Subject: Tray stages for the water laboratories

Our water authority runs sixty laboratories. They check sample trays by hand under a fixed camera, and we want a small motorised stage to carry the tray instead. We are looking for a bench-top XY module with belt drive, about 300 a year under a four-year framework tender.

The stage must move a 3 kg loaded tray carrier over 200 x 200 mm. The load's centre of mass lies over the middle of the carrier. Top speed is 300 mm/s, and a full 200 mm move should take no more than 1 s. The tray must return to a given place within 0.5 mm. It works one shift a day on a level bench indoors, with some dust and no splashing.

Our carriers have four holes for M4 screws on a 60 x 56 mm rectangle. Their seat may stand no more than 100 mm above the bench, or the camera loses focus. With everything that moves, the stage must stay within 500 x 500 mm, loose leads aside. We drill and tap the bench for M4 to your drawing. The stages travel by parcel, so please stay under 4 kg.

The control box is bought separately. It has two outputs for two-phase stepper motors, 24 V and 1.4 A a phase, and one 24 V input an axis for an NPN reference switch. It takes no encoders.

Tender rules ask that motors, bearings, belts and other bought wear parts are standard sizes sold by more than one maker. Our own workshop must be able to change a belt in an hour with hand tools.

Some laboratories will move to heavier trays later. It should be possible to extend the stage for them without replacing its drives.

Bids are judged on price. We expect to pay no more than EUR 950 a stage without the control box.

---

**What the tray asks of two stacked axes**

The lower axis carries the upper axis and the tray: about 1.7 kg of bridge, 0.3 kg of upper carriage and 3 kg of load, so 5 kg. At 2 m/s² a 200 mm move takes 200/300 + 300/2000 = 0.82 s. That needs 5 x 2 = 10 N, plus an estimated 8 N of drag: 18 N.

The hard case is not thrust but roll. A tray at the end of the upper beam tries to twist the lower carriage off its guide.

**1. Two like modules, crossed**

One module lies on the bench; its carriage bears a second at a right angle. A gantry on two lower beams would remove the roll, but it adds a third module and a link shaft. At this payload the price aim speaks against it. Making both modules alike also gives 1,200 identical end blocks a year and 600 identical carriages.

For heavier trays, the lower drive shaft has an 8 mm stub standing 15 mm out of its block. A link shaft can drive a second lower module from it.

**2. Belt and direct motor**

The buyer asks for a belt. It suits the speed: a 25-tooth pulley of 3 mm pitch moves 75 mm a turn, so 300 mm/s is 240 rpm, where a stepper still pulls well. The pitch radius is 75/2π = 11.94 mm. An estimated 0.4 N m running gives 33 N against the 18 N needed; 0.51 N m at rest gives 42 N.

A full step is 75/200 = 0.375 mm. At rest, 8 N of drag against 42 N displaces the rotor by about 0.12 of a step, or 0.05 mm. No gearbox is needed.

The motor is a NEMA 17, 48 mm long, which many makers sell. It sits beside the end block and drives through a 25 mm jaw coupling.

**3. Rollers on rods held in the beam**

A profile rail would carry more roll, but it costs more and needs a machined seat along the beam. Instead, two hardened 6 mm rods lie 22 mm apart in the flanks of a 30 x 28 mm extruded beam, supported over their whole length. Four grooved rollers run outside them. Two sit on eccentric nuts, which take up play and later wear.

**4. Where the upper beam is held**

The upper motor weighs down one end, so the saddle holds the beam 140 mm from its drive end, not at its middle, 159.5 mm. The carriage then reaches 133 mm out on the idler side and 94 mm on the motor side.
- Idler side: 32 N x 0.133 m = 4.3 N m, less about 0.6 for the motor.
- Motor side: 32 N x 0.094 m = 3.0 N m, plus about 0.6.

Both ends therefore load the lower carriage with about 3.7 N m. Two rollers a side over 22 mm take 3.7/(2 x 0.022) = 84 N each. A quarter of the weight adds 12 N, and the motor's sideways offset about 4 N: 100 N along the axis of the worst roller at rest. Starts and stops add to that, the more the higher the tray's mass sits. I estimate that such a roller bears 200 N that way.

This moment would also tip a loose stage, whose feet reach only 24 mm from the beam's centre. Each foot is therefore screwed to the bench.

**5. Keeping the seat low**

The belt runs just above the beam and returns inside it. The saddle's floor is 4 mm thick, and its cheeks clasp the upper beam's flanks, so the carrier's seat stands 88 mm above the bench. A shallow key in the lower carriage's groove squares the axes whenever the saddle goes back.

**6. A pulley unit that slides out whole**

The pulley's 12 mm hubs are its journals, in two 12 x 28 x 7 bearings. Its flanges are 27 mm across, so the assembled unit passes through the 28 mm bore and is held by two circlips. This matters because the two M4 screws that hold the block to the beam lie behind it.

The rods' ends enter the block as dowels. With 0.03 mm of play over 22 mm, it sits within 0.1° of twist.

**7. Belt ends clamped in the open**

Each end is laid in a toothed clamp and shut under a plate that grips five teeth. The clamp then slides into the carriage. A jack screw gives 3 mm of tensioning at each end, reached through the carriage's end cover.

**8. Finding home, and stopping**

The control box has one switch input an axis, so one slotted sensor sits near each drive end. It trips 7.5 mm before the bumper. Homing at 50 mm/s stops in 50²/(2 x 2000) = 0.6 mm. The far ends have only the controller's limits and the bumpers.

**9. Leads**

The upper motor's four leads and its sensor cable run through a 10 x 20 mm cable chain beside the upper drive block. Slit rubber blocks in its first and last links hold them. The lower leads lie on the bench. All end in plugs.

**Making 300 a year**

- Beam: extruded 6063, with seats left open. The lips are rolled shut on the rods.
- End blocks, carriages, brackets, saddle and feet: milled 6061. Casting tools would be spread over too few pieces, and the bores would still need machining. Both bearing seats are cut in one set-up.
- Covers: 3 mm 5052 sheet, laser cut and countersunk. The upper drive block's cover also carries the chain's end on two bosses, so it is milled from 6061. Flags: bent stainless sheet.
- Pulleys: toothed bar, both journals turned in one chucking.
- Shafts, studs and eccentric nuts: turned.
- Bumpers: moulded TPU, 2,400 a year.
- Bought: motors, couplings, belts, bearings, rollers, sensors, chain and fasteners.

**Assembly and service**

1. Roll the rods into the beam; load the slot nuts.
2. Build the carriage, run it on, set the eccentrics from above and lock their studs.
3. Screw on the end blocks; fit the bumpers and pulley units.
4. Thread the belt, clamp its ends, fit felts and covers, tension it.
5. Fit coupling, bracket and motor; tighten the coupling last. Add the sensor blocks and the home sensor.
6. Fit feet and saddle, then the upper module, flags and chain.

For the lower belt, four saddle screws release the upper module whole.

**Check against the brief**

- Travel 200 x 200 mm: met, with 13.5 mm over at each end.
- Payload 3 kg: to be tested. The worst roller has an estimated factor of two at rest, and less while the stage speeds up or brakes. Before release we need the roller maker's axial rating and, from the buyer, the height of the tray's centre of mass.
- 300 mm/s, 200 mm in 1 s: to be tested; 0.82 s by calculation.
- Return within 0.5 mm: to be tested. Belt stretch and friction add to the motor's error, and lost steps go unnoticed until the next homing. The stretch is still to be worked out from the belt's stiffness.
- Seat height 100 mm: met, 88 mm.
- Space 500 x 500 mm: met, 435 x 429 mm with the bridge at its bumpers.
- Mass 4 kg: met, 3.4 kg as the sum of the pieces.
- Carrier holes, bench screws and control box: met. The carriage has M4 threads on 60 x 56 mm, five M4 screws go into the bench, and each axis has a two-phase motor set to 1.4 A, one NPN sensor and no encoder. The bench's drilling drawing is yet to be made.
- Standard wear parts: met for motors, bearings, rollers and belt. The belt is 9 mm wide, because 12 mm lies between the usual widths of 9 and 15 mm and may have to be slit to order. Its rated pull has to be checked against the motor's 42 N before release, and it stretches a third more than 12 mm would, which takes some of the 0.5 mm allowed for the return. The chain's moving end needs extra holes, which we drill. For chain, coupling and sensor, a second maker whose parts fit has yet to be found.
- Belt change in an hour: to be tested. The lower belt is the slow one.
- One shift a day with some dust: to be tested. Felts wipe the rods and the pulley bearings are sealed, but the belt lies open.
- Heavier trays: missed so far. The shaft stub is there, but the second module's mounting is not designed. Before release it has to be worked out together with the link shaft, and with the load that the present motors can then still move.
- EUR 950: not costed; prices for 300 a year must be gathered and summed before we bid. The single lower beam, the rods and rollers, the shared pieces and the absence of casting tools serve it.

design.py (build123d, millimetres) builds the pieces and their assembly, and ends with product, the parts list, where each made piece names the folder of its shop programs. Part 1 of 2:

FILE: design.py
"""XY stage of two like belt modules, 30 mm size, 200 x 200 mm of travel.

A module's own frame: x along the beam from its drive end, y toward the motor, z up from the end blocks' underside.
"""
from functools import cache
from math import cos, radians, sin, tan

from build123d import *


# Screw holes: tap drill and clearance hole by thread
TAP_DRILL, CLEAR = {3: 2.5, 4: 3.3}, {3: 3.4, 4: 4.5}
PITCH, RUN_OUT = {3: 0.5, 4: 0.7}, {3: 0.8, 4: 1.4}
SINK_D = 6.72  # head of ISO 10642 M3
MOUTH, LEAD_IN, EDGE = 0.3, 0.4, 0.6  # chamfers

# Belt and pulleys, HTD 3M
BELT_PITCH, BELT_W, BELT_BACK, BELT_TOOTH_R, BELT_TOOTH_H = 3, 9, 1.2, 0.85, 1.15
TEETH, PULLEY_D, PULLEY_W, GROOVE_R, GROOVE_DEEP, TIP_R = 25, 23.1, 9.6, 0.95, 1.3, 0.3
LEAD = TEETH * BELT_PITCH
PULLEY_SPAN, AXIS_Z = 360, 19
FLANGE_D, FLANGE_T, FLANGE_HUB_D, FLANGE_L, FLANGE_BORE = 27, 0.5, 16, 2.3, 12.1
FLANGE_BEVEL = (1.5, 0.2)  # wide and deep; it leads the belt in
BEARING_BORE, BEARING_D, BEARING_W, BEARING_INNER_D, SEAL_D = 12, 28, 7, 17, 24.8  # 16001
BEARING_Y = PULLEY_W / 2 + FLANGE_L  # its inner face
JOURNAL_D = 12.01  # k6, with retaining compound
CLIP_D, CLIP_T, CLIP_GROOVE_W = 29.4, 1.2, 1.3  # DIN 472, 28, with the standard's 2.1 of land outside the groove
PULLEY_BORE, SHAFT_D, SHAFT_END, STUB = 8, 7.98, 34.5, 15
FLAT_AT, FLAT_L = 3.5, 10  # seat of the set screw
HUB_Y = BEARING_Y + BEARING_W

# End blocks
BLOCK_L, BLOCK_W, BLOCK_H, COVER_T = 41, 35, 38, 3
SEAT_D = 28.01  # H7: the belt's pull stands still on the outer rings, so they slide in and out by hand
SIDE_PCD, SIDE_TAP = 34, 7
SIDE_HOLES = [(SIDE_PCD / 2 * cos(radians(turn)), SIDE_PCD / 2 * sin(radians(turn))) for turn in (45, 135, 225, 315)]
COVER_HOLES = [(y, z) for z in (9.5, 32) for y in (-12, 12)]
COVER_TAP = 5.8
BELT_WAY_W, BELT_WAY_H, BELT_WAY_Z = 16, 5.6, 10.7
WINDOW_W, WINDOW_H, WINDOW_R = 13, 20, 4.5  # for the keys
PORT_Z, PORT_TAP, PORT_WALL, PORT_HEAD_D = (14.5, 22.5), 10, 3.5, 7.2  # screws into the beam; their low heads lie outside the bore
ROD_HOLE_D, ROD_SLOT_L, ROD_HOLE_DEEP = 6.03, 6.5, 4  # a hole and a slot take the rods' ends as dowels, within 0.1 deg of twist
ROD_DRILL, ROD_DRILL_DEEP = 5.8, 4.6
BUMPER_D, BUMPER_H, BUMPER_Y, BUMPER_Z = 8, 4, 13, 34
STEM_D, STEM_L, STEM_HOLE_D, STEM_HOLE_DEEP = 4.3, 4.5, 4, 6
BARB_D, BARB_L, BARB_AT = 4.6, 1.2, (1, 2.6)
BLOCK_RECESS, RECESS_DEEP = (29, 9), 0.5

# Beam, 30 x 28, with its guide rods
BEAM_L, BEAM_W, BEAM_Z0, BEAM_Z1 = PULLEY_SPAN - BLOCK_L, 30, 1, 29
WAIST_Y, SHOULDER_Z, TROUGH_Z = 12.5, 15.5, 26.5
ROD_D, ROD_Y, ROD_Z, ROD_OUT = 6, 11, 22, 3
SLOT_Z, SLOT_MOUTH, SLOT_LIP, SLOT_H, SLOT_DEEP = 7, 4.4, 1.5, 7.4, 5.6  # for DIN 557 M4
NUT_W, NUT_T, SPARE_X = 7, 3.2, 4.5
STRIP_W, STRIP_T, STRIP_LOCK_X, STRIP_LOCK_L = 6.8, 3, 10, 4  # the saddle's nuts
RETURN_W, RETURN_H = 15, 7.6  # the belt's way back
BEAM_HALF = [(BEAM_W / 2, BEAM_Z0), (BEAM_W / 2, SHOULDER_Z), (WAIST_Y, 17.5), (WAIST_Y, 26.3), (13.5, 27.3),
             (13.5, BEAM_Z1), (12, BEAM_Z1), (12, 27.3), (11.2, TROUGH_Z)]
BEAM_VOID = [(4, 12.6), (13, 12.6), (13, 14.6), (9.8, 17.2), (7.5, 17.2), (5.2, 19.5), (4, 19.5)]
KEY_W, KEY_H = 4.1, 1  # the sensor block's tongue in the slot

# Carriage
CAR_L, CAR_W, CAR_Z0, CAR_Z1 = 78, 64, 16, 41
TUNNEL_W, TUNNEL_Z, CAR_GROOVE_W, CAR_GROOVE_Z, CAR_RECESS = 31, 34, 26, 40, (40, 16)
TOOL_M4, TOOL_M4_TAP = (30, 56), 9  # pitch along and across
TOOL_M3, TOOL_M3_TAP = (14, 33), 4.5
ROLLER_X, ROLLER_Y, ROLLER_D, ROLLER_W, ROLLER_BORE = 20, 21.5, 17, 8, 5  # SG15
POCKET_D, POCKET_Z = 18.8, ROD_Z + ROLLER_W / 2 + 1  # 0.4 clear of a roller at any turn of its eccentric
STUD_AF, STUD_HEAD, STUD_D, STUD_JOURNAL, STUD_L, STUD_TIP = 8, 2, 4.98, 13, 20.5, 0.5
STUD_NECK_D, STUD_NECK, STUD_SEAT, STUD_DRILL, STUD_DRILL_DEEP = 3, 1.5, 4.5, 4.8, 5.1
STUD_KEY, STUD_KEY_DEEP, STUD_PILOT_D, STUD_PILOT_DEEP = 2, 2.5, 2.1, 3.2  # the hexagon socket in its upper end
ECC, ECC_HOLE_D, ECC_WELL_D, ECC_Z = 0.5, 8, 11, 34
PRELOAD = 0.04  # the eccentrics' preload is drawn as an overlap of roller and rod
ECC_SLEEVE_D, ECC_SLEEVE_L, ECC_FLANGE_D, ECC_FLANGE_T, ECC_AF, ECC_H = 7.97, 6.8, 10, 1.5, 6, 4.5
CLAMP_X, CLAMP_Y, CLAMP_SLIDE, CLAMP_HEAD_D, CLAMP_HEAD_Z = 30, 9, 3, 6, 37.8
CLAMP_IN, CLAMP_OUT, CLAMP_W, CLAMP_Z0, CLAMP_R = 11, 8, 22.6, 28.2, 1  # inward and outward from the clamp screws
CLAMP_BED_W, CLAMP_BED_Z, CLAMP_GROOVE_W, CLAMP_GROOVE_L = 10.4, AXIS_Z + PULLEY_D / 2, 2.1, 10.2
CLAMP_GAPS = [k * BELT_PITCH for k in range(-3, 3)]
BELT_SQUEEZE = 0.15  # of the belt's back, when the clamp's rims meet the pressure plate
JACK_Z, JACK_HEAD, JACK_HOLE_D, JACK_MOUTH_D = 36, 3, 4, 5.2  # the jack screw's head bears on the cover, behind this hole
PLATE_W, PLATE_Z, PLATE_SCREW_X = 28, CLAMP_BED_Z + BELT_BACK - BELT_SQUEEZE, -6.5
PLATE_OUT = CAR_L / 2 - JACK_HEAD - CLAMP_SLIDE / 2 - CLAMP_X
TONGUE_L, TONGUE_W, TONGUE_Z = 8, 8, 38.7
NEST_L, NEST_W, NEST_R, NEST_Z = 15.5, 9, 3.2, 39  # the tongue's pocket, open to the carriage's end
WIPER_T, WIPER_H, WIPER_Y0, WIPER_Y1, WIPER_R, WIPER_PRESS = 6, 8, 13, 23, 2.2, 0.4
OIL_X, OIL_Z = 35, 21.5
CAR_COVER_HOLES = [(-25, 31), (25, 31), (-17, 36), (17, 36)]
CAR_COVER_GAP_Z, CAR_COVER_TOE_R, COVER_R = 32.5, 2, 1
FLAG_PITCH, FLAG_Z, FLAG_TAP = 10, 28, 6
FLAG_T, FLAG_R, FLAG_W, FLAG_HEAD, FLAG_HEAD_R = 0.8, 0.8, 9, (17, 8), 2
FLAG_KNEE_Z, FLAG_OUT, FLAG_TIP = 20, 6, -4.5

# Motor, NEMA 17 x 48, its bracket and the coupling
MOTOR_W, MOTOR_L, MOTOR_CAP, MOTOR_HOLES, MOTOR_PILOT, MOTOR_SHAFT_D = 42.3, 48, 9, 31, 22, 5
MOTOR_SHAFT_L, SOCKET_OUT, PLUG_OUT, PLUG_H = 24, 6, 9, 4.1
SOCKET_W, SOCKET_H, MOTOR_LIP, MOTOR_BOARD_T = 16, 5, 1.5, 1.6
SOCKET_WAYS, WAY_PITCH, LEAD_WAYS = 6, 2, (6, 4, 3, 1)  # JST PH; the ways of the red, blue, green and black lead
BRACKET_L, BRACKET_W, BRACKET_WALL, BRACKET_WALL_H, BRACKET_R = 46, 40, 2.5, 24, 3.2
BRACKET_FOOT_T, BRACKET_FOOT_H, BRACKET_FACE_T, BRACKET_FACE, BRACKET_FACE_R = 4.5, 34, 4, 42, 2
BRACKET_GAP = BRACKET_L - BRACKET_FOOT_T - BRACKET_FACE_T
BRACKET_BORE, SPIGOT_D, SPIGOT_H, PILOT_SEAT_D, ACCESS_D = 25.6, 27.96, 2, 22.05, 4
HANGER_D, HANGER_AT = 2.5, (16.5, -14.5)  # it hangs by this hole in the anodising bath
COUPLING_D, COUPLING_HUB, COUPLING_Y, JAW_ANGLE, JAW_R = 25, 10, 39.5, 46, 5.5
PINCH_X, PINCH_Y = 8, 3

# Saddle between the modules, feet, sensor blocks
SADDLE_L, SADDLE_W, SADDLE_T, SADDLE_H, SADDLE_GAP, SADDLE_R = 63, 68, 4, 14.5, BEAM_W + 0.06, 1.5  # the gap is milled to suit each lot of beams
SADDLE_KEY = (25.96, 50, 0.9)  # pushed to one flank of the carriage's groove, it squares the axes each time it goes back
SADDLE_ACCESS_D = 6  # over the rear clamp's screws, for tensioning the lower belt
SADDLE_PITCH, SADDLE_HOLE_Z, CHEEK_T = 20, SADDLE_T + SLOT_Z - BEAM_Z0, 3
FOOT_L, FOOT_W, FOOT_T, FOOT_HOLES, FOOT_HOLE_Y = 29, 9, 3, 22, 5
FOOT_LUG_L, FOOT_H, FOOT_PITCH = 15, 14, 8
FOOT_X = (34.5, 301)
MOUNT_L, MOUNT_H, MOUNT_T, MOUNT_SCREW_X, MOUNT_WELL_D, MOUNT_WELL = 16, 14, 5, -3, 8, 2
MOUNT_HOLE_X, MOUNT_PITCH = 4.5, 8
MOUNT_X = (59.5, 276)  # at the first, the flag shades the sensor from 7.5 before the bumper until it is on it
SENSOR_W, SENSOR_H, SENSOR_EAR, SENSOR_LEAD_Z = 13.4, 12, 2, 3.6
FORK_X, FORK_T, FORK_GAP, FORK_DEEP = 6, 6, 6, 6

# The stage
BENCH_Z = 5  # the bench's face; its screws reach so far into tapped holes
FOOT_LIFT, OVERHANG = 3, 140
AT_BUMPER = BUMPER_H + COVER_T + CAR_L / 2  # leaves 200 of stroke and 13.5 of overtravel at each end
CAR_X = (150.5, 144.5)  # where the lower and the upper carriage stand on their beams
BRIDGE_Y = BEAM_L - CAR_X[0]
LOWER_Z = BENCH_Z + FOOT_LIFT
UPPER_Z = LOWER_Z + CAR_Z1 + SADDLE_T - BEAM_Z0

# Cable chain 10 x 20, R28. Its links are drawn to bend to R30, and without their stop against bending back
LINK, LINK_W, LINK_H, LINK_INSIDE, CHEEK, LINK_PIN_D, LINK_PLAY = 18.7, 28, 15, 20, 1.85, 4, 0.3
BAR_T, INNER_BAR, OUTER_BAR, LINK_BEND = 2, 13.3, 9, (-1.5, 37)
LINK_COUNT, LOWER_RUN = 25, 14
BOW = (13, 27, 32, 32, 32, 30, 14)  # the angles at the hinges that follow the lower run
ROLLING_LINKS = range(LOWER_RUN - 4, LINK_COUNT)  # those that leave the bench
APEX = LOWER_RUN + len(BOW) // 2
FIXED_END_L, MOVING_END_L, END_PLATE_L, END_PLATE_T, END_HOLE = 42.5, 40.5, 24, FOOT_T, 20
END_PANEL, CHAIN_WALL = 0.5, (LINK_W - LINK_INSIDE) / 2
BOSS_D, BOSS_HOLE_D, BOSS_KEY_D, CHAIN_WASHER_T = 6, 6.1, 6, 0.8
BOSSES = [(y, 28) for y in (-6, 6)]  # on the chain plate
GRIP_W, GRIP_H, GRIP_T = LINK_INSIDE + 0.6, LINK_H - 2 * BAR_T + 0.6, 6  # the leads' strain relief
GRIP_SLIT, GRIP_SLIT_L, GRIP_LINKS = 1.1, 17, (0, LINK_COUNT - 1)
CHAIN_X, CHAIN_Y = -OVERHANG - BLOCK_L - COVER_T - LINK_W / 2, 19.5

LOW = (Align.CENTER, Align.CENTER, Align.MIN)
HIGH = (Align.CENTER, Align.CENTER, Align.MAX)
SIDES = (-1, 1)


def facing(origin, normal, x=None):
    """A place whose z is the normal."""
    return Plane(origin, x_dir=x or ((0, 1, 0) if normal[0] else (1, 0, 0)), z_dir=normal).location


@cache
def tapped_hole(d, deep, pointed=True):
    """The room of a blind thread: its run-out and the drill's point lie beyond it."""
    core, drilled = TAP_DRILL[d] / 2, deep + RUN_OUT[d]
    with BuildPart(mode=Mode.PRIVATE) as hole:
        with BuildSketch(Plane.XZ):
            Polygon((0, 0), (0, -drilled - pointed * core / tan(radians(59))), (core, -drilled), (core, -deep), (d / 2, -deep), (d / 2, 0), align=None)
        revolve(axis=Axis.Z)
    return hole.part


def rims(part, d):
    """The round edges of that diameter."""
    return part.edges().filter_by(GeomType.CIRCLE).filter_by(lambda e: abs(e.radius - d / 2) < 1e-4)


def ends(edges, axis=Axis.Z):
    groups = edges.group_by(axis)
    return groups[0] + groups[-1]


# ---------------------------------------------------------------- made pieces

def make_beam():
    """As it is with its lips rolled shut on the guide rods; the die leaves them open."""
    with BuildPart() as beam:
        with BuildSketch(Plane.YZ) as profile:
            Polygon(*BEAM_HALF, *[(-y, z) for y, z in reversed(BEAM_HALF)], align=None)
            Polygon(*BEAM_VOID, align=None, mode=Mode.SUBTRACT)
            Polygon(*[(-y, z) for y, z in reversed(BEAM_VOID)], align=None, mode=Mode.SUBTRACT)
            with Locations((0, SLOT_Z)):
                Rectangle(RETURN_W, RETURN_H, mode=Mode.SUBTRACT)
                with GridLocations(BEAM_W - SLOT_LIP - SLOT_DEEP, 0, 2, 1):
                    Rectangle(SLOT_DEEP - SLOT_LIP, SLOT_H, mode=Mode.SUBTRACT)
                with GridLocations(BEAM_W, 0, 2, 1):
                    Rectangle(4 * SLOT_LIP, SLOT_MOUTH, mode=Mode.SUBTRACT)
            fillet(profile.vertices(), 0.5)
            with Locations((-ROD_Y, ROD_Z), (ROD_Y, ROD_Z)):
                Circle(ROD_D / 2, mode=Mode.SUBTRACT)
            with Locations(*[(0, z) for z in PORT_Z]):
                Circle(TAP_DRILL[4] / 2, mode=Mode.SUBTRACT)
        extrude(amount=BEAM_L)
        with Locations(*[facing((x, 0, z), (out, 0, 0)) for x, out in ((0, -1), (BEAM_L, 1)) for z in PORT_Z]):
            Cylinder(2, PORT_TAP, align=HIGH, mode=Mode.SUBTRACT)
    return beam.part


def make_guide_rod():
    with BuildPart() as rod:
        Cylinder(ROD_D / 2, BEAM_L + 2 * ROD_OUT, align=LOW)
        chamfer(rims(rod, ROD_D), LEAD_IN)
    return rod.part


def make_end_block():
    """Drive and idler block alike. The origin lies under the pulley's axis; +x faces the beam."""
    inner, outer = BLOCK_L / 2, -BLOCK_L / 2
    with BuildPart() as block:
        Box(BLOCK_L, BLOCK_W, BLOCK_H, align=LOW)
        chamfer(block.edges().filter_by(Axis.X), EDGE)
        with Locations(facing((0, 0, AXIS_Z), (0, 1, 0))):
            Cylinder(SEAT_D / 2, BLOCK_W, mode=Mode.SUBTRACT)
        chamfer(rims(block, SEAT_D), LEAD_IN)
        for side in SIDES:
            with Locations(facing((0, side * HUB_Y, AXIS_Z), (0, side, 0))):
                Cylinder(CLIP_D / 2, CLIP_GROOVE_W, align=LOW, mode=Mode.SUBTRACT)
            with Locations(facing((0, side * BLOCK_W / 2, AXIS_Z), (0, side, 0))), Locations(*SIDE_HOLES):
                add(tapped_hole(3, SIDE_TAP), mode=Mode.SUBTRACT)
        with BuildSketch(Plane.YZ), Locations((0, AXIS_Z)), GridLocations(0, 2 * BELT_WAY_Z, 1, 2):
            SlotOverall(BELT_WAY_W, BELT_WAY_H)
        extrude(amount=inner, mode=Mode.SUBTRACT)
        with BuildSketch(Plane.YZ), Locations((0, AXIS_Z)):
            RectangleRounded(WINDOW_W, WINDOW_H, WINDOW_R)
        extrude(amount=outer, mode=Mode.SUBTRACT)
        with Locations(*[facing((0, 0, z), (-1, 0, 0)) for z in PORT_Z]):
            CounterBoreHole(CLEAR[4] / 2, PORT_HEAD_D / 2, inner - PORT_WALL, inner)
        with BuildSketch(Plane.YZ.offset(inner)), Locations((-ROD_Y, ROD_Z)):
            SlotOverall(ROD_SLOT_L, ROD_HOLE_D)
        extrude(amount=-ROD_HOLE_DEEP, mode=Mode.SUBTRACT)
        chamfer(block.edges(Select.LAST).group_by(Axis.X)[-1], MOUTH)
        with Locations(facing((inner, ROD_Y, ROD_Z), (1, 0, 0))):
            CounterSinkHole(ROD_HOLE_D / 2, ROD_HOLE_D / 2 + MOUTH, ROD_HOLE_DEEP, 90)
            Hole(ROD_DRILL / 2, ROD_DRILL_DEEP)
        with Locations(*[facing((inner, side * BUMPER_Y, BUMPER_Z), (1, 0, 0)) for side in SIDES]):
            CounterSinkHole(STEM_HOLE_D / 2, STEM_HOLE_D / 2 + MOUTH, STEM_HOLE_DEEP, 90)
        with Locations(*[facing((outer, y, z), (-1, 0, 0)) for y, z in COVER_HOLES]):
            add(tapped_hole(3, COVER_TAP, pointed=False), mode=Mode.SUBTRACT)
        with BuildSketch(Plane.XY.offset(BLOCK_H)):
            SlotOverall(*BLOCK_RECESS, rotation=90)
        extrude(amount=-RECESS_DEEP, mode=Mode.SUBTRACT)
    return block.part


def make_block_cover():
    with BuildPart() as cover:
        with BuildSketch(), Locations((0, BLOCK_H / 2)):
            RectangleRounded(BLOCK_W, BLOCK_H, COVER_R)
        extrude(amount=COVER_T)
        with Locations(*[(y, z, COVER_T) for y, z in COVER_HOLES]):
            CounterSinkHole(CLEAR[3] / 2, SINK_D / 2, counter_sink_angle=90)
    return cover.part


def make_chain_plate():
    """The upper drive block's cover. Its bosses pass through the cheek of the chain's moving end and bear the screws' force."""
    with BuildPart() as plate:
        add(make_block_cover())
        with Locations(*[(y, z, COVER_T) for y, z in BOSSES]):
            Cylinder(BOSS_D / 2, CHAIN_WALL, align=LOW)
            Hole(1.5)
        chamfer(rims(plate, BOSS_D).group_by(Axis.Z)[-1], MOUTH)
    return plate.part


def pulley_section():
    with BuildSketch(mode=Mode.PRIVATE) as teeth:
        Circle(PULLEY_D / 2)
        with PolarLocations(PULLEY_D / 2, TEETH):
            SlotOverall(2 * GROOVE_DEEP, 2 * GROOVE_R, mode=Mode.SUBTRACT)
        offset(amount=-TIP_R)  # in and out again rounds the tips
        offset(amount=TIP_R)
    return teeth.sketch


def make_pulley():
    """Its hubs are the journals. The set screw lies along +x."""
    with BuildPart() as pulley:
        extrude(pulley_section(), PULLEY_W / 2, both=True)
        Cylinder(JOURNAL_D / 2, 2 * HUB_Y)
        Hole(PULLEY_BORE / 2)
        chamfer(ends(rims(pulley, JOURNAL_D)) + rims(pulley, PULLEY_BORE), LEAD_IN)
        with Locations(facing((0, 0, 0), (1, 0, 0))):
            Cylinder(2, PULLEY_D, align=LOW, mode=Mode.SUBTRACT)
    return pulley.part


def make_pulley_flange():
    """z = 0 faces the belt. The bearing's inner ring clamps its hub to the pulley, so it turns with the belt, clear of the outer ring."""
    rim, (wide, deep) = FLANGE_D / 2, FLANGE_BEVEL
    with BuildPart() as flange:
        with BuildSketch(Plane.XZ):
            Polygon((0, 0), (rim - wide, 0), (rim, deep), (rim, FLANGE_T), (0, FLANGE_T), align=None)
        revolve(axis=Axis.Z)
        Cylinder(FLANGE_HUB_D / 2, FLANGE_L, align=LOW)
        Hole(FLANGE_BORE / 2)
        chamfer(rims(flange, FLANGE_BORE).sort_by(Axis.Z)[0], MOUTH)
    return flange.part


def drive_shaft(tail):
    with BuildPart() as shaft:
        with Locations((0, 0, -tail)):
            Cylinder(SHAFT_D / 2, tail + SHAFT_END, align=LOW)
        chamfer(rims(shaft, SHAFT_D), LEAD_IN)
        with Locations((FLAT_AT + 1, 0, 0)):
            Box(2, SHAFT_D, FLAT_L, mode=Mode.SUBTRACT)
    return shaft.part


def make_long_shaft():
    return drive_shaft(BLOCK_W / 2 + STUB)


def make_short_shaft():
    return drive_shaft(HUB_Y)


def make_bumper():
    with BuildPart() as bumper:
        Cone(BUMPER_D / 2, BUMPER_D / 2 - BUMPER_H * tan(radians(1)), BUMPER_H, align=LOW)
        fillet(bumper.edges().sort_by(Axis.Z)[-1], 0.8)
        Cylinder(STEM_D / 2, STEM_L, align=HIGH)
        chamfer(bumper.edges().sort_by(Axis.Z)[0], 0.5)
        with Locations(*[(0, 0, -z) for z in BARB_AT]):
            Cone(STEM_D / 2, BARB_D / 2, BARB_L, align=HIGH)
    return bumper.part


def make_motor_bracket():
    """z runs from the end block's side to the motor's face, a NEMA 17 seat."""
    with BuildPart() as bracket:
        Box(BRACKET_W, BRACKET_WALL_H, BRACKET_L, align=LOW)
        Box(BRACKET_W, BRACKET_FOOT_H, BRACKET_FOOT_T, align=LOW)
        with BuildSketch(Plane.XY.offset(BRACKET_L)):
            RectangleRounded(BRACKET_FACE, BRACKET_FACE, BRACKET_FACE_R)
        extrude(amount=-BRACKET_FACE_T)
        with BuildSketch(Plane.XZ), Locations((0, BRACKET_FOOT_T + BRACKET_GAP / 2)):
            RectangleRounded(BRACKET_W - 2 * BRACKET_WALL, BRACKET_GAP, BRACKET_R)
        extrude(amount=BRACKET_FACE, both=True, mode=Mode.SUBTRACT)
        Cylinder(SPIGOT_D / 2, SPIGOT_H, align=HIGH)
        with BuildSketch(Plane.XY.offset(BRACKET_L / 2)):
            Circle(BRACKET_BORE / 2)
            with Locations(*SIDE_HOLES):
                Circle(CLEAR[3] / 2)
            with Locations(HANGER_AT):
                Circle(HANGER_D / 2)
        extrude(amount=-BRACKET_L, mode=Mode.SUBTRACT)
        with BuildSketch(Plane.XY.offset(BRACKET_L / 2)):
            Circle(PILOT_SEAT_D / 2)
            with GridLocations(MOTOR_HOLES, MOTOR_HOLES, 2, 2):
                Circle(CLEAR[3] / 2)
            with Locations(*SIDE_HOLES):
                Circle(ACCESS_D / 2)
        extrude(amount=BRACKET_L, mode=Mode.SUBTRACT)
        chamfer(ends(rims(bracket, SPIGOT_D) + rims(bracket, PILOT_SEAT_D)), MOUTH)
    return bracket.part


def make_carriage():
    """The fixed rollers are on +y, the eccentric ones on -y."""
    with BuildPart() as car:
        with Locations((0, 0, CAR_Z0)):
            Box(CAR_L, CAR_W, CAR_Z1 - CAR_Z0, align=LOW)
        chamfer(car.edges().filter_by(Axis.X), EDGE)
        with Locations((0, 0, TUNNEL_Z)):
            Box(CAR_L, TUNNEL_W, CAR_Z1, align=HIGH, mode=Mode.SUBTRACT)
        with Locations((0, 0, CAR_GROOVE_Z)):
            Box(CAR_L, CAR_GROOVE_W, CAR_Z1, align=LOW, mode=Mode.SUBTRACT)
        chamfer(car.edges().filter_by(Axis.X).group_by(Axis.Z)[-1].sort_by(Axis.Y)[1:3], LEAD_IN)
        with BuildSketch(Plane.XY.offset(CAR_GROOVE_Z)):
            SlotOverall(*CAR_RECESS)
        extrude(amount=-RECESS_DEEP, mode=Mode.SUBTRACT)
        # Tool face
        for pitches, d, deep in ((TOOL_M4, 4, TOOL_M4_TAP), (TOOL_M3, 3, TOOL_M3_TAP)):
            with Locations((0, 0, CAR_Z1)), GridLocations(*pitches, 3, 2):
                add(tapped_hole(d, deep), mode=Mode.SUBTRACT)
        # Roller pockets and the seats of studs and eccentrics
        with BuildSketch(Plane.XY.offset(POCKET_Z)), GridLocations(2 * ROLLER_X, 0, 2, 1):
            SlotCenterToCenter(2 * ROLLER_Y, POCKET_D, rotation=90)
        extrude(amount=-CAR_Z1, mode=Mode.SUBTRACT)
        with Locations((0, ROLLER_Y, POCKET_Z)), GridLocations(2 * ROLLER_X, 0, 2, 1):
            for d, deep in ((ROLLER_BORE, STUD_SEAT), (STUD_DRILL, STUD_DRILL_DEEP), (4, CAR_Z1)):
                Cylinder(d / 2, deep, align=LOW, mode=Mode.SUBTRACT)
        with Locations((0, -ROLLER_Y, CAR_Z1)), GridLocations(2 * ROLLER_X, 0, 2, 1):
            CounterBoreHole(ECC_HOLE_D / 2, ECC_WELL_D / 2, CAR_Z1 - ECC_Z)
        # Slots and pockets of the belt clamps
        for d, z in ((CLEAR[3], TUNNEL_Z), (CLAMP_HEAD_D, CLAMP_HEAD_Z)):
            with BuildSketch(Plane.XY.offset(z)), GridLocations(2 * CLAMP_X, 2 * CLAMP_Y, 2, 2):
                SlotCenterToCenter(CLAMP_SLIDE, d)
            extrude(amount=CAR_Z1, mode=Mode.SUBTRACT)
        with BuildSketch(Plane.XY.offset(TUNNEL_Z)), GridLocations(CAR_L, 0, 2, 1):
            RectangleRounded(2 * NEST_L, NEST_W, NEST_R)
        extrude(amount=NEST_Z - TUNNEL_Z, mode=Mode.SUBTRACT)
        # Ends: wiper pockets, cover screws
        for end in SIDES:
            with BuildSketch(Plane.YZ.offset(end * CAR_L / 2)), Locations((0, ROD_Z)):
                RectangleRounded(2 * WIPER_Y1, WIPER_H, WIPER_R)
            extrude(amount=-end * WIPER_T, mode=Mode.SUBTRACT)
            with Locations(*[facing((end * CAR_L / 2, y, z), (end, 0, 0)) for y, z in CAR_COVER_HOLES]):
                add(tapped_hole(3, COVER_TAP), mode=Mode.SUBTRACT)
        # Sides: oil holes, flag screws
        for side in SIDES:
            with Locations(facing((0, side * CAR_W / 2, OIL_Z), (0, side, 0))), GridLocations(2 * OIL_X, 0, 2, 1):
                CounterSinkHole(1.5, SINK_D / 2, (CAR_W - TUNNEL_W) / 2, 90)
            with Locations(facing((0, side * CAR_W / 2, FLAG_Z), (0, side, 0))), GridLocations(FLAG_PITCH, 0, 2, 1):
                add(tapped_hole(3, FLAG_TAP), mode=Mode.SUBTRACT)
    return car.part


def make_carriage_cover():
    with BuildPart() as cover:
        with BuildSketch() as outline:
            with Locations((0, CAR_Z0)):
                Rectangle(CAR_W, CAR_GROOVE_Z - CAR_Z0, align=(Align.CENTER, Align.MIN))
                Rectangle(TUNNEL_W, CAR_COVER_GAP_Z - CAR_Z0, align=(Align.CENTER, Align.MIN), mode=Mode.SUBTRACT)
            fillet(outline.vertices().filter_by_position(Axis.Y, CAR_COVER_GAP_Z, CAR_GROOVE_Z), COVER_R)
            fillet(outline.vertices().group_by(Axis.Y)[0], CAR_COVER_TOE_R)
        extrude(amount=COVER_T)
        with Locations(*[(y, z, COVER_T) for y, z in CAR_COVER_HOLES]):
            CounterSinkHole(CLEAR[3] / 2, SINK_D / 2, counter_sink_angle=90)
        with Locations((0, JACK_Z, COVER_T)):
            CounterSinkHole(JACK_HOLE_D / 2, JACK_MOUTH_D / 2, counter_sink_angle=90)
    return cover.part


def make_roller_stud():
    """The head's bearing face is z = 0. The M4 end points up, and takes a key from the tool face."""
    with BuildPart() as stud:
        with BuildSketch():
            RegularPolygon(STUD_AF / 2, 6, major_radius=False)
        extrude(amount=-STUD_HEAD)
        Cylinder(STUD_D / 2, STUD_JOURNAL, align=LOW)
        chamfer(stud.edges().sort_by(Axis.Z)[-1], MOUTH)
        Cylinder(STUD_NECK_D / 2, STUD_L, align=LOW)
        with Locations((0, 0, STUD_L)):
            Cylinder(2, STUD_L - STUD_JOURNAL - STUD_NECK, align=HIGH)
        chamfer(stud.edges().sort_by(Axis.Z)[-1], STUD_TIP)
        with Locations((0, 0, STUD_L)):
            Hole(STUD_PILOT_D / 2, STUD_PILOT_DEEP)
        with BuildSketch(Plane.XY.offset(STUD_L)):
            RegularPolygon(STUD_KEY / 2, 6, major_radius=False)
        extrude(amount=-STUD_KEY_DEEP, mode=Mode.SUBTRACT)
    return stud.part


def make_eccentric_nut():
    """The flange bears on z = 0. From above, a 6 mm socket sets the roller against its rod, and a 2 mm key then locks the stud at 1.5 N m.

    It needs no holding meanwhile: its flange grips with 1.1 N m, and the thread drags with 0.7.
    """
    with BuildPart() as nut:
        Cylinder(ECC_SLEEVE_D / 2, ECC_SLEEVE_L, align=HIGH)
        chamfer(nut.edges().sort_by(Axis.Z)[0], MOUTH)
        Cylinder(ECC_FLANGE_D / 2, ECC_FLANGE_T, align=LOW)
        with BuildSketch():
            RegularPolygon(ECC_AF / 2, 6, major_radius=False)
        extrude(amount=ECC_H)
        with Locations((ECC, 0, -ECC_SLEEVE_L)):
            for d, deep in ((ROLLER_BORE, STUD_SEAT), (STUD_DRILL, STUD_DRILL_DEEP), (4, ECC_SLEEVE_L + ECC_H)):
                Cylinder(d / 2, deep, align=LOW, mode=Mode.SUBTRACT)
    return nut.part


def make_belt_clamp():
    """The belt's end is laid into its open bed, outside the carriage. x = 0 at the clamp screws; the belt leaves along +x."""
    with BuildPart() as clamp:
        with BuildSketch():
            with Locations(((CLAMP_OUT - CLAMP_IN) / 2, 0)):
                RectangleRounded(CLAMP_IN + CLAMP_OUT, CLAMP_W, CLAMP_R)
            with Locations((0, 0), (PLATE_SCREW_X, 0)), GridLocations(0, 2 * CLAMP_Y, 1, 2):
                Circle(1.5, mode=Mode.SUBTRACT)
        extrude(amount=PLATE_Z - CLAMP_Z0)
        with Locations((0, 0, CLAMP_BED_Z - CLAMP_Z0)):
            Box(2 * CLAMP_IN, CLAMP_BED_W, PLATE_Z, align=LOW, mode=Mode.SUBTRACT)
        with BuildSketch(Plane.XY.offset(CLAMP_BED_Z - CLAMP_Z0)), Locations(*[(x, 0) for x in CLAMP_GAPS]):
            SlotOverall(CLAMP_GROOVE_L, CLAMP_GROOVE_W, rotation=90)
        extrude(amount=-GROOVE_DEEP, mode=Mode.SUBTRACT)
    return clamp.part


def make_pressure_plate():
    """Two screws of its own shut it on five teeth of the belt. Backing the jack screw out of its tongue tensions the belt."""
    with BuildPart() as plate:
        with BuildSketch(), Locations(((PLATE_OUT - CLAMP_IN) / 2, 0)):
            RectangleRounded(CLAMP_IN + PLATE_OUT, PLATE_W, CLAMP_R)
        extrude(amount=TUNNEL_Z - PLATE_Z)
        with BuildSketch(), Locations((PLATE_OUT - TONGUE_L / 2, 0)):
            RectangleRounded(TONGUE_L, TONGUE_W, CLAMP_R)
        extrude(amount=TONGUE_Z - PLATE_Z)
        with GridLocations(0, 2 * CLAMP_Y, 1, 2):
            Hole(CLEAR[3] / 2)
        with Locations((PLATE_SCREW_X, 0, TUNNEL_Z - PLATE_Z)), GridLocations(0, 2 * CLAMP_Y, 1, 2):
            CounterSinkHole(CLEAR[3] / 2, SINK_D / 2, counter_sink_angle=90)
        with Locations(facing((PLATE_OUT, 0, JACK_Z - PLATE_Z), (1, 0, 0))):
            Hole(1.5)
    return plate.part


def make_wiper():
    """The origin lies on the guide rod's axis."""
    with BuildPart() as wiper:
        with BuildSketch() as outline:
            with Locations((WIPER_Y0 - ROD_Y, 0)):
                Rectangle(WIPER_Y1 - WIPER_Y0, WIPER_H, align=(Align.MIN, Align.CENTER))
            fillet(outline.vertices().group_by(Axis.X)[-1], WIPER_R)
            Circle(ROD_D / 2 - WIPER_PRESS, mode=Mode.SUBTRACT)
        extrude(amount=WIPER_T)
    return wiper.part


def make_flag():
    """The origin lies on the carriage's side, midway between its screws. The tip runs through the sensor's fork."""
    knee, tip = FLAG_KNEE_Z - FLAG_Z, SLOT_Z - FLAG_Z - FLAG_T / 2
    inner = [(FLAG_T, knee + FLAG_T), (FLAG_OUT - FLAG_T, knee), (FLAG_OUT - FLAG_T, tip + FLAG_T)]
    outer = [(0, knee), (FLAG_OUT, knee + FLAG_T), (FLAG_OUT, tip)]
    with BuildPart() as flag:
        with BuildSketch(Plane.YZ) as section:
            Polygon((0, 0), outer[0], inner[1], inner[2], (FLAG_TIP, tip + FLAG_T), (FLAG_TIP, tip), outer[2], outer[1], inner[0], (FLAG_T, 0), align=None)
            for corners, r in ((inner, FLAG_R), (outer, FLAG_R + FLAG_T)):
                fillet([section.vertices().sort_by_distance((*c, 0))[0] for c in corners], r)
        extrude(amount=FLAG_W / 2, both=True)
        with BuildSketch(Plane.XZ):
            RectangleRounded(*FLAG_HEAD, FLAG_HEAD_R)
        extrude(amount=-FLAG_T)
        with Locations(Plane.XZ), GridLocations(FLAG_PITCH, 0, 2, 1):
            Hole(CLEAR[3] / 2)
    return flag.part


def make_saddle():
    """It lies on the lower carriage; the upper beam runs along x between its cheeks.

    With its four screws out, the upper module lifts off whole, to change the lower belt or set the lower eccentrics.
    """
    with BuildPart() as saddle:
        with BuildSketch():
            RectangleRounded(SADDLE_L, SADDLE_W, SADDLE_R)
            with GridLocations(TOOL_M4[1], 2 * TOOL_M4[0], 2, 2):
                Circle(CLEAR[4] / 2, mode=Mode.SUBTRACT)
            with Locations((0, CLAMP_X)), GridLocations(2 * CLAMP_Y, 0, 2, 1):
                Circle(SADDLE_ACCESS_D / 2, mode=Mode.SUBTRACT)
        extrude(amount=SADDLE_T)
        Box(SADDLE_L, BEAM_W + 2 * CHEEK_T, SADDLE_H, align=LOW)
        with Locations((0, 0, SADDLE_T)):
            Box(SADDLE_L, SADDLE_GAP, SADDLE_H, align=LOW, mode=Mode.SUBTRACT)
        chamfer(saddle.edges().filter_by(Axis.X).group_by(Axis.Z)[-1], LEAD_IN)
        with BuildSketch():
            RectangleRounded(*SADDLE_KEY[:2], SADDLE_R)
        extrude(amount=-SADDLE_KEY[2])
        with Locations(facing((0, 0, SADDLE_HOLE_Z), (0, 1, 0))), GridLocations(SADDLE_PITCH, 0, 3, 1):
            Hole(CLEAR[4] / 2)
    return saddle.part


def make_nut_strip():
    """The three nuts of one cheek of the saddle. Its set screw fixes it in the beam's slot before the saddle hides it."""
    with BuildPart() as strip:
        with BuildSketch():
            RectangleRounded(SADDLE_L, STRIP_W, COVER_R)
            with GridLocations(SADDLE_PITCH, 0, 3, 1):
                Circle(2, mode=Mode.SUBTRACT)
            with Locations((STRIP_LOCK_X, 0)):
                Circle(2, mode=Mode.SUBTRACT)
        extrude(amount=STRIP_T)
    return strip.part


def make_foot():
    """The origin lies on the bench under the beam's flank; +y points away from the beam."""
    with BuildPart() as foot:
        Box(FOOT_L, FOOT_W, FOOT_T, align=(Align.CENTER, Align.MIN, Align.MIN))
        Box(FOOT_LUG_L, CHEEK_T, FOOT_H, align=(Align.CENTER, Align.MIN, Align.MIN))
        with Locations((0, FOOT_HOLE_Y, FOOT_T)), GridLocations(FOOT_HOLES, 0, 2, 1):
            Hole(CLEAR[4] / 2)
        with Locations(facing((0, 0, FOOT_LIFT + SLOT_Z), (0, 1, 0))), GridLocations(FOOT_PITCH, 0, 2, 1):
            Hole(CLEAR[4] / 2)
    return foot.part


def make_sensor_block():
    """z = 0 lies on the beam's flank."""
    with BuildPart() as block:
        Box(MOUNT_L, MOUNT_H, MOUNT_T, align=LOW)
        with Locations((MOUNT_L / 4, 0, 0)):
            Box(MOUNT_L / 2, KEY_W, KEY_H, align=HIGH)
        with Locations((MOUNT_SCREW_X, 0, MOUNT_T)):
            CounterBoreHole(CLEAR[4] / 2, MOUNT_WELL_D / 2, MOUNT_WELL)
        with Locations((MOUNT_HOLE_X, 0, MOUNT_T)), GridLocations(0, MOUNT_PITCH, 1, 2):
            Hole(1.5)
    return block.part


def make_lead_grip():
    """The leads lie side by side in its slit; the chain link round it squeezes it shut on them."""
    with BuildPart() as grip:
        with BuildSketch():
            Rectangle(GRIP_W, GRIP_H)
            with Locations((-GRIP_W / 2, 0)):
                Rectangle(GRIP_SLIT_L, GRIP_SLIT, align=(Align.MIN, Align.CENTER), mode=Mode.SUBTRACT)
        extrude(amount=GRIP_T)
    return grip.part


# ---------------------------------------------------------------- bought pieces

def screw(d, length, head, key):
    """head: its outline from the shank's top to the top face."""
    top = head[-1][1]
    with BuildPart() as part:
        with BuildSketch(Plane.XZ):
            Polygon((0, -length), (0.38 * d, -length), (d / 2, 0.12 * d - length), *head, (0, top), align=None)
        revolve(axis=Axis.Z)
        with BuildSketch(Plane.XY.offset(top)):
            RegularPolygon(key / 2, 6, major_radius=False)
        extrude(amount=-0.65 * key, mode=Mode.SUBTRACT)
    return part.part


@cache
def make_cap_screw(d, length):
    r, key = {3: (2.75, 2.5), 4: (3.5, 3)}[d]
    return screw(d, length, [(d / 2, 0), (r, 0), (r, 0.9 * d), (0.9 * r, d)], key)


def make_block_screw():
    return screw(4, 12, [(2, 0), (3.5, 0), (3.5, 2.5), (3.2, 2.8)], 2.5)


@cache
def make_sunk_screw(length):
    return screw(3, length, [(1.5, 1.5 - SINK_D / 2), (SINK_D / 2, 0)], 2)


@cache
def make_set_screw(d, length):
    return screw(d, length, [(d / 2, 0)], d / 2)


def make_slot_nut():
    with BuildPart() as nut:
        Box(NUT_W, NUT_W, NUT_T, align=HIGH)
        Hole(2)
    return nut.part


def make_washer(bore, outside, thick):
    with BuildPart() as washer:
        Cylinder(outside / 2, thick, align=LOW)
        Hole(bore / 2)
    return washer.part


def make_bearing_inner():
    with BuildPart() as ring:
        Cylinder(BEARING_INNER_D / 2, BEARING_W, align=LOW)
        Hole(BEARING_BORE / 2)
        chamfer(rims(ring, BEARING_BORE), 0.3)
    return ring.part


def make_bearing_outer():
    with BuildPart() as ring:
        Cylinder(BEARING_D / 2, BEARING_W, align=LOW)
        chamfer(rims(ring, BEARING_D), 0.3)
        Hole(BEARING_INNER_D / 2 + 0.05)
        with Locations((0, 0, 0), (0, 0, BEARING_W)):
            Cylinder(SEAL_D / 2, 0.6, mode=Mode.SUBTRACT)
    return ring.part


def make_circlip():
    with BuildPart() as clip:
        with BuildSketch():
            Circle(CLIP_D / 2)
            with Locations((0.6, 0)):
                Circle(12.4, mode=Mode.SUBTRACT)
            with PolarLocations(12.2, 2, -22, 88):
                Circle(2.3)
                Circle(1, mode=Mode.SUBTRACT)
            Polygon((0, 0), (16, -4), (16, 4), align=None, mode=Mode.SUBTRACT)
        extrude(amount=CLIP_T)
    return clip.part


def make_roller_inner():
    with BuildPart() as ring:
        Cylinder(4.2, ROLLER_W)
        Hole(ROLLER_BORE / 2)
        chamfer(rims(ring, ROLLER_BORE), 0.3)
    return ring.part


def make_roller():
    # The gothic groove is drawn as one arc
    with BuildPart() as ring:
        Cylinder(ROLLER_D / 2, ROLLER_W)
        Torus(ROLLER_Y - ROD_Y + PRELOAD + 0.05, ROD_D / 2 + 0.05, mode=Mode.SUBTRACT)
        Hole(4.23)
        with Locations((0, 0, -ROLLER_W / 2), (0, 0, ROLLER_W / 2)):
            Cylinder(6.5, 0.8, mode=Mode.SUBTRACT)
    return ring.part


def make_belt():
    """The origin lies on the drive pulley's axis."""
    # Its two ends, which stop in the clamps, are drawn joined under the carriage
    r = PULLEY_D / 2 - BELT_TOOTH_H + BELT_TOOTH_R
    count, step = PULLEY_SPAN // BELT_PITCH, 360 / TEETH
    with BuildPart() as belt:
        with BuildSketch(Plane.XZ):
            with Locations((PULLEY_SPAN / 2, 0)):
                SlotCenterToCenter(PULLEY_SPAN, PULLEY_D + 2 * BELT_BACK)
                SlotCenterToCenter(PULLEY_SPAN, PULLEY_D, mode=Mode.SUBTRACT)
            runs = [(k * BELT_PITCH, r) for k in range(count + 1)] + [((k + 0.5) * BELT_PITCH, -r) for k in range(count)]
            wraps = [(x + way * r * sin(radians(k * step)), r * cos(radians(k * step)))
                     for x, way in ((0, -1), (PULLEY_SPAN, 1)) for k in range(1, TEETH // 2 + 1)]
            with Locations(*runs, *wraps):
                Circle(BELT_TOOTH_R)
        extrude(amount=BELT_W / 2, both=True)
    return belt.part


def motor_section(corner):
    with BuildSketch(mode=Mode.PRIVATE) as section:
        Rectangle(MOTOR_W, MOTOR_W)
        chamfer(section.vertices(), corner)
        fillet(section.vertices(), 1.5)
    return section.sketch


def make_motor_front():
    """All the motor's parts have its mounting face at z = 0 and the shaft along +z."""
    with BuildPart() as cap:
        extrude(motor_section(4), -MOTOR_CAP)
        Cylinder(MOTOR_PILOT / 2, 2, align=LOW)
        Hole(MOTOR_SHAFT_D / 2 + 0.02)
        with GridLocations(MOTOR_HOLES, MOTOR_HOLES, 2, 2):
            Hole(1.5, 5.5)
    return cap.part


def make_motor_stator():
    with BuildPart() as stator:
        extrude(Pos(Z=-MOTOR_CAP) * motor_section(6), 2 * MOTOR_CAP - MOTOR_L)
        Hole(13)
    return stator.part


def make_motor_rear():
    with BuildPart() as cap:
        extrude(Pos(Z=-MOTOR_L) * motor_section(4), MOTOR_CAP)
        chamfer(cap.edges().group_by(Axis.Z)[0], 0.5)
        with Locations((MOTOR_W / 2, 0, -MOTOR_L)):
            Box(8, SOCKET_W, MOTOR_LIP, align=LOW)
        with Locations(facing((0, 0, -MOTOR_L), (0, 0, -1))):
            CounterBoreHole(MOTOR_SHAFT_D / 2 + 0.02, 4.5, 2)
            with GridLocations(MOTOR_HOLES, MOTOR_HOLES, 2, 2):
                Hole(3.1, 2.5)
                with Locations((0, 0, -0.3)):
                    Cylinder(2.6, 2.2, align=HIGH)
                    Box(3, 0.7, 2.4, mode=Mode.SUBTRACT)
                    Box(0.7, 3, 2.4, mode=Mode.SUBTRACT)
    return cap.part


def make_motor_rotor():
    with BuildPart() as rotor:
        with Locations((0, 0, MOTOR_SHAFT_L)):
            Cylinder(MOTOR_SHAFT_D / 2, MOTOR_SHAFT_L + MOTOR_L - 1, align=HIGH)
        chamfer(rims(rotor, MOTOR_SHAFT_D), LEAD_IN)
        with Locations((0, 0, -MOTOR_L / 2)):
            Cylinder(12.8, MOTOR_L - 2 * MOTOR_CAP - 0.2)
    return rotor.part


def make_motor_board():
    """The socket's board, as far as it stands out of the rear cap."""
    with BuildPart() as board:
        with Locations((MOTOR_W / 2, 0, MOTOR_LIP - MOTOR_L)):
            Box(SOCKET_OUT, SOCKET_W, MOTOR_BOARD_T, align=(Align.MIN, Align.CENTER, Align.MIN))
    return board.part


def make_motor_socket():
    """JST PH, six ways; z points out of the motor's side."""
    with BuildPart() as socket:
        Box(SOCKET_W, SOCKET_H, SOCKET_OUT, align=LOW)
        with Locations((0, 0, 1)):
            Box(13.8, 3.6, SOCKET_OUT, align=LOW, mode=Mode.SUBTRACT)
            with Locations((0, 2, 0)):
                Box(6, 1, SOCKET_OUT, align=LOW, mode=Mode.SUBTRACT)
    return socket.part


def plug(wide, high, long):
    """A crimp housing along z, with its key on +y."""
    with BuildPart() as housing:
        Box(wide, high, long, align=LOW)
        with Locations((0, high / 2, 0)):
            Box(0.4 * wide, 1.2, 0.7 * long, align=LOW)
    return housing.part


def make_motor_plug():
    return plug(13.85, 3.65, PLUG_OUT - 1)


def make_lead_plug():
    return plug(12.3, PLUG_H, 7.8)


def make_sensor_plug():
    return plug(9.8, PLUG_H, 7.8)


def coupling_hub(bore):
    """z = 0 is the coupling's middle; the hub lies below it."""
    half = COUPLING_HUB / 2
    with BuildPart() as hub:
        with BuildSketch(Plane.XY.offset(-half)):
            with PolarLocations(0, 2, 90):
                Polygon((0, 0), *[(COUPLING_D, side * COUPLING_D * tan(radians(JAW_ANGLE / 2))) for side in SIDES], align=None)
            Circle(JAW_R, mode=Mode.SUBTRACT)
            Circle(COUPLING_D / 2, mode=Mode.INTERSECT)
        extrude(amount=COUPLING_HUB - 0.5)
        with Locations((0, 0, -half)):
            Cylinder(COUPLING_D / 2, COUPLING_HUB, align=HIGH)
        Hole(bore / 2)
        chamfer(hub.edges().group_by(Axis.Z)[0], LEAD_IN)
        with Locations((COUPLING_D / 2, 0, -half)):
            Box(COUPLING_D, 1, COUPLING_HUB, align=HIGH, mode=Mode.SUBTRACT)
        with Locations(facing((PINCH_X, PINCH_Y, -COUPLING_HUB), (0, 1, 0))):
            Hole(1.5)
            Hole(1.6, PINCH_Y)
            Cylinder(3, COUPLING_D, align=LOW, mode=Mode.SUBTRACT)
    return hub.part


def make_shaft_hub():
    return coupling_hub(PULLEY_BORE)


def make_motor_hub():
    return coupling_hub(MOTOR_SHAFT_D)


def make_spider():
    with BuildPart() as spider:
        with BuildSketch():
            Circle(COUPLING_D / 2 - 0.1)
            with PolarLocations(0, 4):
                Polygon((0, 0), *[(COUPLING_D, side * COUPLING_D * tan(radians(JAW_ANGLE / 2))) for side in SIDES], align=None, mode=Mode.SUBTRACT)
            Circle(JAW_R - 0.2)
            Circle(3, mode=Mode.SUBTRACT)
        extrude(amount=COUPLING_HUB / 2, both=True)
    return spider.part


def make_sensor():
    """The origin lies between its screws; the lead leaves along +x."""
    with BuildPart() as sensor:
        Box(2 * FORK_X - FORK_T, SENSOR_W, SENSOR_EAR, align=LOW)
        with Locations((FORK_X, 0, 0)):
            Box(FORK_T, SENSOR_W, SENSOR_H, align=LOW)
        with Locations((FORK_X, 0, SENSOR_H)):
            Box(FORK_T, FORK_GAP, FORK_DEEP, align=HIGH, mode=Mode.SUBTRACT)
        with GridLocations(0, MOUNT_PITCH, 1, 2):
            Hole(CLEAR[3] / 2)
    return sensor.part


def chain_sides(x0, x1, eye=None, pin=None):
    """Both side plates from x0 to x1: an outer cheek with its eye, an inner cheek with its pin."""
    wall, r = CHAIN_WALL, LINK_H / 2
    outside = Plane.XZ.offset(LINK_W / 2)
    with BuildPart(mode=Mode.PRIVATE) as sides:
        with BuildSketch(outside), Locations(((x0 + x1) / 2, 0)):
            RectangleRounded(x1 - x0, LINK_H, 0.8)
        extrude(amount=-wall)
        for x, depth in ((eye, 0), (pin, wall - CHEEK)):
            if x is not None:
                with Locations(outside), Locations((x, 0, 0)):
                    Cylinder(r + LINK_PLAY, wall, align=HIGH, mode=Mode.SUBTRACT)
                with BuildSketch(outside.offset(-depth)), Locations((x + (1 if x == eye else -1), 0)):
                    SlotCenterToCenter(2, LINK_H)
                extrude(amount=-CHEEK)
        if eye is not None:
            with Locations(outside), Locations((eye, 0, 0)):
                Cylinder(LINK_PIN_D / 2 + 0.1, wall, align=HIGH, mode=Mode.SUBTRACT)
        if pin is not None:
            with Locations(outside), Locations((pin, 0, -0.4)):
                Cylinder(LINK_PIN_D / 2, wall - 0.4, align=HIGH)
        mirror(about=Plane.XZ)
    return sides.part


def make_chain_link():
    """The eye is at the origin, the pin one pitch along +x; +z is the inside of the bow."""
    gap = (LINK - INNER_BAR) / 2
    with BuildPart() as link:
        add(chain_sides(gap, LINK - gap, eye=0, pin=LINK))
        with Locations((LINK / 2, 0, LINK_H / 2)):
            Box(INNER_BAR, LINK_INSIDE, BAR_T, align=HIGH)
        with Locations((LINK / 2, 0, -LINK_H / 2)):
            Box(OUTER_BAR, LINK_INSIDE, BAR_T, align=LOW)
    return link.part


def chain_end(length, way):
    """An end link, from its joint at the origin along way x."""
    near, far = way * (LINK - INNER_BAR) / 2, way * length
    with BuildPart() as end:
        add(chain_sides(near, far, eye=0) if way > 0 else chain_sides(far, near, pin=0))
        with BuildSketch(Plane.XZ):
            with Locations((far, LINK_H / 2)):
                Rectangle(LINK_H, LINK_H)
            with Locations((far - way * LINK_H / 2, 0)):
                Circle(LINK_H / 2, mode=Mode.SUBTRACT)
        extrude(amount=LINK_W, both=True, mode=Mode.SUBTRACT)
        with Locations((far - way * END_PLATE_L / 2, 0, -LINK_H / 2)):
            Box(END_PLATE_L, LINK_W, END_PLATE_T, align=LOW)
        with Locations(*[(far - way * x, y, 0) for x, y in ((END_HOLE, 0), (13, -7), (13, 7), (9, 0))]):
            Hole(CLEAR[4] / 2)
        if way > 0:
            with Locations((far + 1, 0, -LINK_H / 2)):
                Box(END_PLATE_L, LINK_INSIDE, END_PANEL, align=(Align.MAX, Align.CENTER, Align.MIN), mode=Mode.SUBTRACT)
            # The holes for the chain plate's bosses and for the key are drilled in a jig; drawn as bought
            with Locations(*[facing(at, (0, 1, 0)) for at in chain_bosses()]):
                Cylinder(BOSS_HOLE_D / 2, LINK_W, align=HIGH, mode=Mode.SUBTRACT)
                Cylinder(BOSS_KEY_D / 2, LINK_W, align=LOW, mode=Mode.SUBTRACT)
        else:
            with Locations((-OUTER_BAR, 0, -LINK_H / 2)):
                Box(6, LINK_INSIDE, BAR_T, align=LOW)
    return end.part


def make_chain_fixed_end():
    return chain_end(FIXED_END_L, -1)


def make_chain_moving_end():
    return chain_end(MOVING_END_L, 1)


# ---------------------------------------------------------------- places

def chain_bends(travel=0):
    """The angle at each hinge of the chain, from its fixed end: the bow rolls half as far as the bridge goes."""
    start = LOWER_RUN + travel / 2 / LINK
    return [sum(bend * max(0, 1 - abs(start + j - k)) for j, bend in enumerate(BOW)) for k in range(LINK_COUNT + 1)]


def chain_places():
    """The place of each link's eye; the last is the moving end's."""
    place, places = Pos(CHAIN_X, CHAIN_Y, BENCH_Z + LINK_H / 2) * Rot(Z=90), []
    for bend in chain_bends():
        places.append(place * Rot(Y=-bend))
        place = places[-1] * Pos(X=LINK)
    return places

def chain_bosses():
    """Where the chain plate's bosses meet the chain's moving end."""
    eye = chain_places()[-1].position
    return [(eye.Y - BRIDGE_Y + y, 0, eye.Z - UPPER_Z - z) for y, z in BOSSES]


MODULES = [Pos(0, BEAM_L, LOWER_Z) * Rot(Z=-90), Pos(-OVERHANG, BRIDGE_Y, UPPER_Z)]
CARS = [module * Pos(X=x) for module, x in zip(MODULES, CAR_X)]
CAR_ENDS = [car * Rot(Z=turn) for car in CARS for turn in (180, 0)]
CLAMPS = [end * Pos(X=CLAMP_X) for end in CAR_ENDS]
CAR_COVERS = [end * facing((CAR_L / 2, 0, 0), (1, 0, 0)) for end in CAR_ENDS]
ROLLERS = [car * Pos(end * ROLLER_X + ECC * (side < 0), side * ROLLER_Y, ROD_Z) for car in CARS for side in SIDES for end in SIDES]
FLAGS = [car * Pos(0, CAR_W / 2, FLAG_Z) for car in CARS]
BLOCKS = [module * Pos(X=x) * Rot(Z=turn) for module in MODULES for x, turn in ((-BLOCK_L / 2, 0), (BEAM_L + BLOCK_L / 2, 180))]
BLOCK_COVERS = [block * facing((-BLOCK_L / 2, 0, 0), (-1, 0, 0), (0, -1, 0)) for block in BLOCKS]
COVER_SCREWS = [cover * Pos(y, z, COVER_T) for cover in BLOCK_COVERS for y, z in COVER_HOLES]
CHAIN_PLATE = BLOCK_COVERS.pop(2)
CHAIN_WASHERS = [CHAIN_PLATE * Pos(y, z, COVER_T + CHAIN_WALL) for y, z in BOSSES]
AXES = [block * facing((0, 0, AXIS_Z), (0, 1, 0), (0, 0, 1)) for block in BLOCKS]
PULLEYS = [axis * Rot(Z=-(TEETH // 4) * 360 / TEETH) for axis in AXES]
BEARINGS = [axis * Rot(X=turn) * Pos(Z=BEARING_Y) for axis in AXES for turn in (180, 0)]
BRACKETS = [block * facing((0, BLOCK_W / 2, AXIS_Z), (0, 1, 0)) for block in BLOCKS[::2]]
MOTORS = [bracket * Pos(Z=BRACKET_L) * Rot(X=180) * Rot(Z=turn) for bracket, turn in zip(BRACKETS, (0, -90))]
SOCKETS = [motor * facing((MOTOR_W / 2, 0, MOTOR_LIP + MOTOR_BOARD_T + SOCKET_H / 2 - MOTOR_L), (1, 0, 0)) for motor in MOTORS]
SHAFT_HUBS = [axis * Pos(Z=COUPLING_Y) * Rot(Z=turn) for axis, turn in zip(AXES[::2], (65, 50))]
MOTOR_HUBS = [hub * Rot(Z=90) * Rot(X=180) for hub in SHAFT_HUBS]
SADDLE = Pos(0, BRIDGE_Y, LOWER_Z + CAR_Z1)
FEET = [MODULES[0] * Pos(X=x) * Rot(Z=turn) * Pos(0, BEAM_W / 2, -FOOT_LIFT) for turn in (180, 0) for x in FOOT_X]
MOUNTS = [module * facing((x, BEAM_W / 2, SLOT_Z), (0, 1, 0)) * Rot(Z=180) for module in MODULES for x in MOUNT_X]
SENSORS = [mount * Pos(MOUNT_HOLE_X, 0, MOUNT_T) for mount in MOUNTS[::2]]  # one home sensor an axis
FOOT_SLOTS = [foot * facing((side * FOOT_PITCH / 2, 0, FOOT_LIFT + SLOT_Z), (0, 1, 0)) for foot in FEET for side in SIDES]
MOUNT_SLOTS = [mount * Pos(X=MOUNT_SCREW_X) for mount in MOUNTS]
STRIPS = [MODULES[1] * facing((OVERHANG, side * BEAM_W / 2, SLOT_Z), (0, side, 0)) for side in SIDES]
SADDLE_SLOTS = [strip * Pos(X=k * SADDLE_PITCH) for strip in STRIPS for k in (-1, 0, 1)]
NUT_SLOTS = FOOT_SLOTS + MOUNT_SLOTS
SLOTS = NUT_SLOTS + SADDLE_SLOTS
SPARE_NUT = MODULES[1] * facing((SPARE_X, (SLOT_LIP + SLOT_DEEP - NUT_T - BEAM_W) / 2, SLOT_Z - (SLOT_H - NUT_W) / 2), (0, -1, 0))
LINKS = chain_places()
FIXED_END = LINKS[0]
GRIPS = [LINKS[k] * facing(((LINK - GRIP_T) / 2, 0, 0), (1, 0, 0)) for k in GRIP_LINKS]
# One bench screw in each foot
BENCH_SCREWS = [foot * Pos(-FOOT_HOLES / 2, FOOT_HOLE_Y, FOOT_T) for foot in FEET] + [FIXED_END * Pos(END_HOLE - FIXED_END_L, 0, END_PLATE_T - LINK_H / 2)]
PLUG_Z = BENCH_Z + PLUG_H / 2
LEAD_PLUGS = [facing((180, 345, PLUG_Z), (1, 0, 0)), facing((-255, -52, PLUG_Z), (-1, 0, 0), (0, -1, 0))]
SENSOR_PLUGS = [facing((180, 360, PLUG_Z), (1, 0, 0)), facing((-255, -36, PLUG_Z), (-1, 0, 0), (0, -1, 0))]


# ---------------------------------------------------------------- copies, wiring and assembly steps

def copies(name, first, last=None):
    return [f"{name}-{k}" for k in range(first, (last or first) + 1)]


def share(name, k, each=1):
    """The copies of the k-th module, block or carriage end, where every one of them has so many."""
    return copies(name, k * each + 1, (k + 1) * each)


def point(place, x=0, y=0, z=0):
    return [round(v, 4) for v in (place * Pos(x, y, z)).position]


def way(place, x=0, y=0, z=0):
    return [round(b - a, 4) for a, b in zip(point(place), point(place, x, y, z))]


def put(names, place, x=0, y=0, z=0, travel=30):
    return {"put": names, "from": way(place, x, y, z), "travel": travel}


MOTOR_CASE = ["Motor front", "Motor stator", "Motor rear", "Motor board", "Motor socket"]
CARRIAGE_PARTS = {"Carriage": 1, "Carriage cover": 2, "Carriage cover screw": 8, "Roller inner": 4, "Roller washer": 4, "Roller stud": 4,
                  "Eccentric nut": 2, "Belt clamp": 2, "Pressure plate": 2, "Plate screw": 4, "Clamp screw": 4, "Jack screw": 2, "Wiper": 4,
                  "Oil screw": 4, "Flag": 1, "Flag screw": 2}
BEAM_PARTS = {"Beam": 1, "Guide rod": 2, "End block": 2, "Block screw": 4, "Cover screw": 8, "Bumper": 4, "Bearing outer": 4, "Circlip": 4,
              "Belt": 1, "Motor bracket": 1, "Bracket screw": 4, "Motor screw": 4, "Motor plug": 1, "Sensor block": 2, "Sensor": 1,
              "Sensor screw": 2, **dict.fromkeys(MOTOR_CASE, 1)}
PULLEY_PARTS = {"Pulley": 1, "Pulley flange": 2, "Bearing inner": 2}
SHAFTS, AXIS_NAMES, CARRIERS = ["Long shaft-1", "Short shaft-1"], ["x", "y"], ["frame", "bridge", "table"]
COVERS = ["Block cover-1", "Block cover-2", "Chain plate-1", "Block cover-3"]
CHAIN_PARTS = ["Chain fixed end-1", *copies("Chain link", 1, LINK_COUNT), "Chain moving end-1"]
CHAIN_HINGES = [k for k in range(ROLLING_LINKS.start, LINK_COUNT + 1) if k != APEX]
UPPER_SLOT = len(FOOT_SLOTS) + len(MOUNT_X) + 1  # the first in the upper beam
SLOT_NUTS = [copies("Slot nut", 1, UPPER_SLOT - 1), copies("Slot nut", UPPER_SLOT, len(NUT_SLOTS)) + copies("Nut strip", 1, 2) + ["Spare nut-1"]]
RANGES = [[CAR_X[0] - BEAM_L + AT_BUMPER, CAR_X[0] - AT_BUMPER], [AT_BUMPER - CAR_X[1], BEAM_L - AT_BUMPER - CAR_X[1]]]


def parts(table, m):
    return [copy for name, each in table.items() for copy in share(name, m, each)]


def coupling(m):
    return share("Shaft hub", m) + share("Spider", m) + share("Motor hub", m)


def link_body(k):
    return f"link {k + 1}" if k in ROLLING_LINKS else "frame" if k < LOWER_RUN else "bridge"
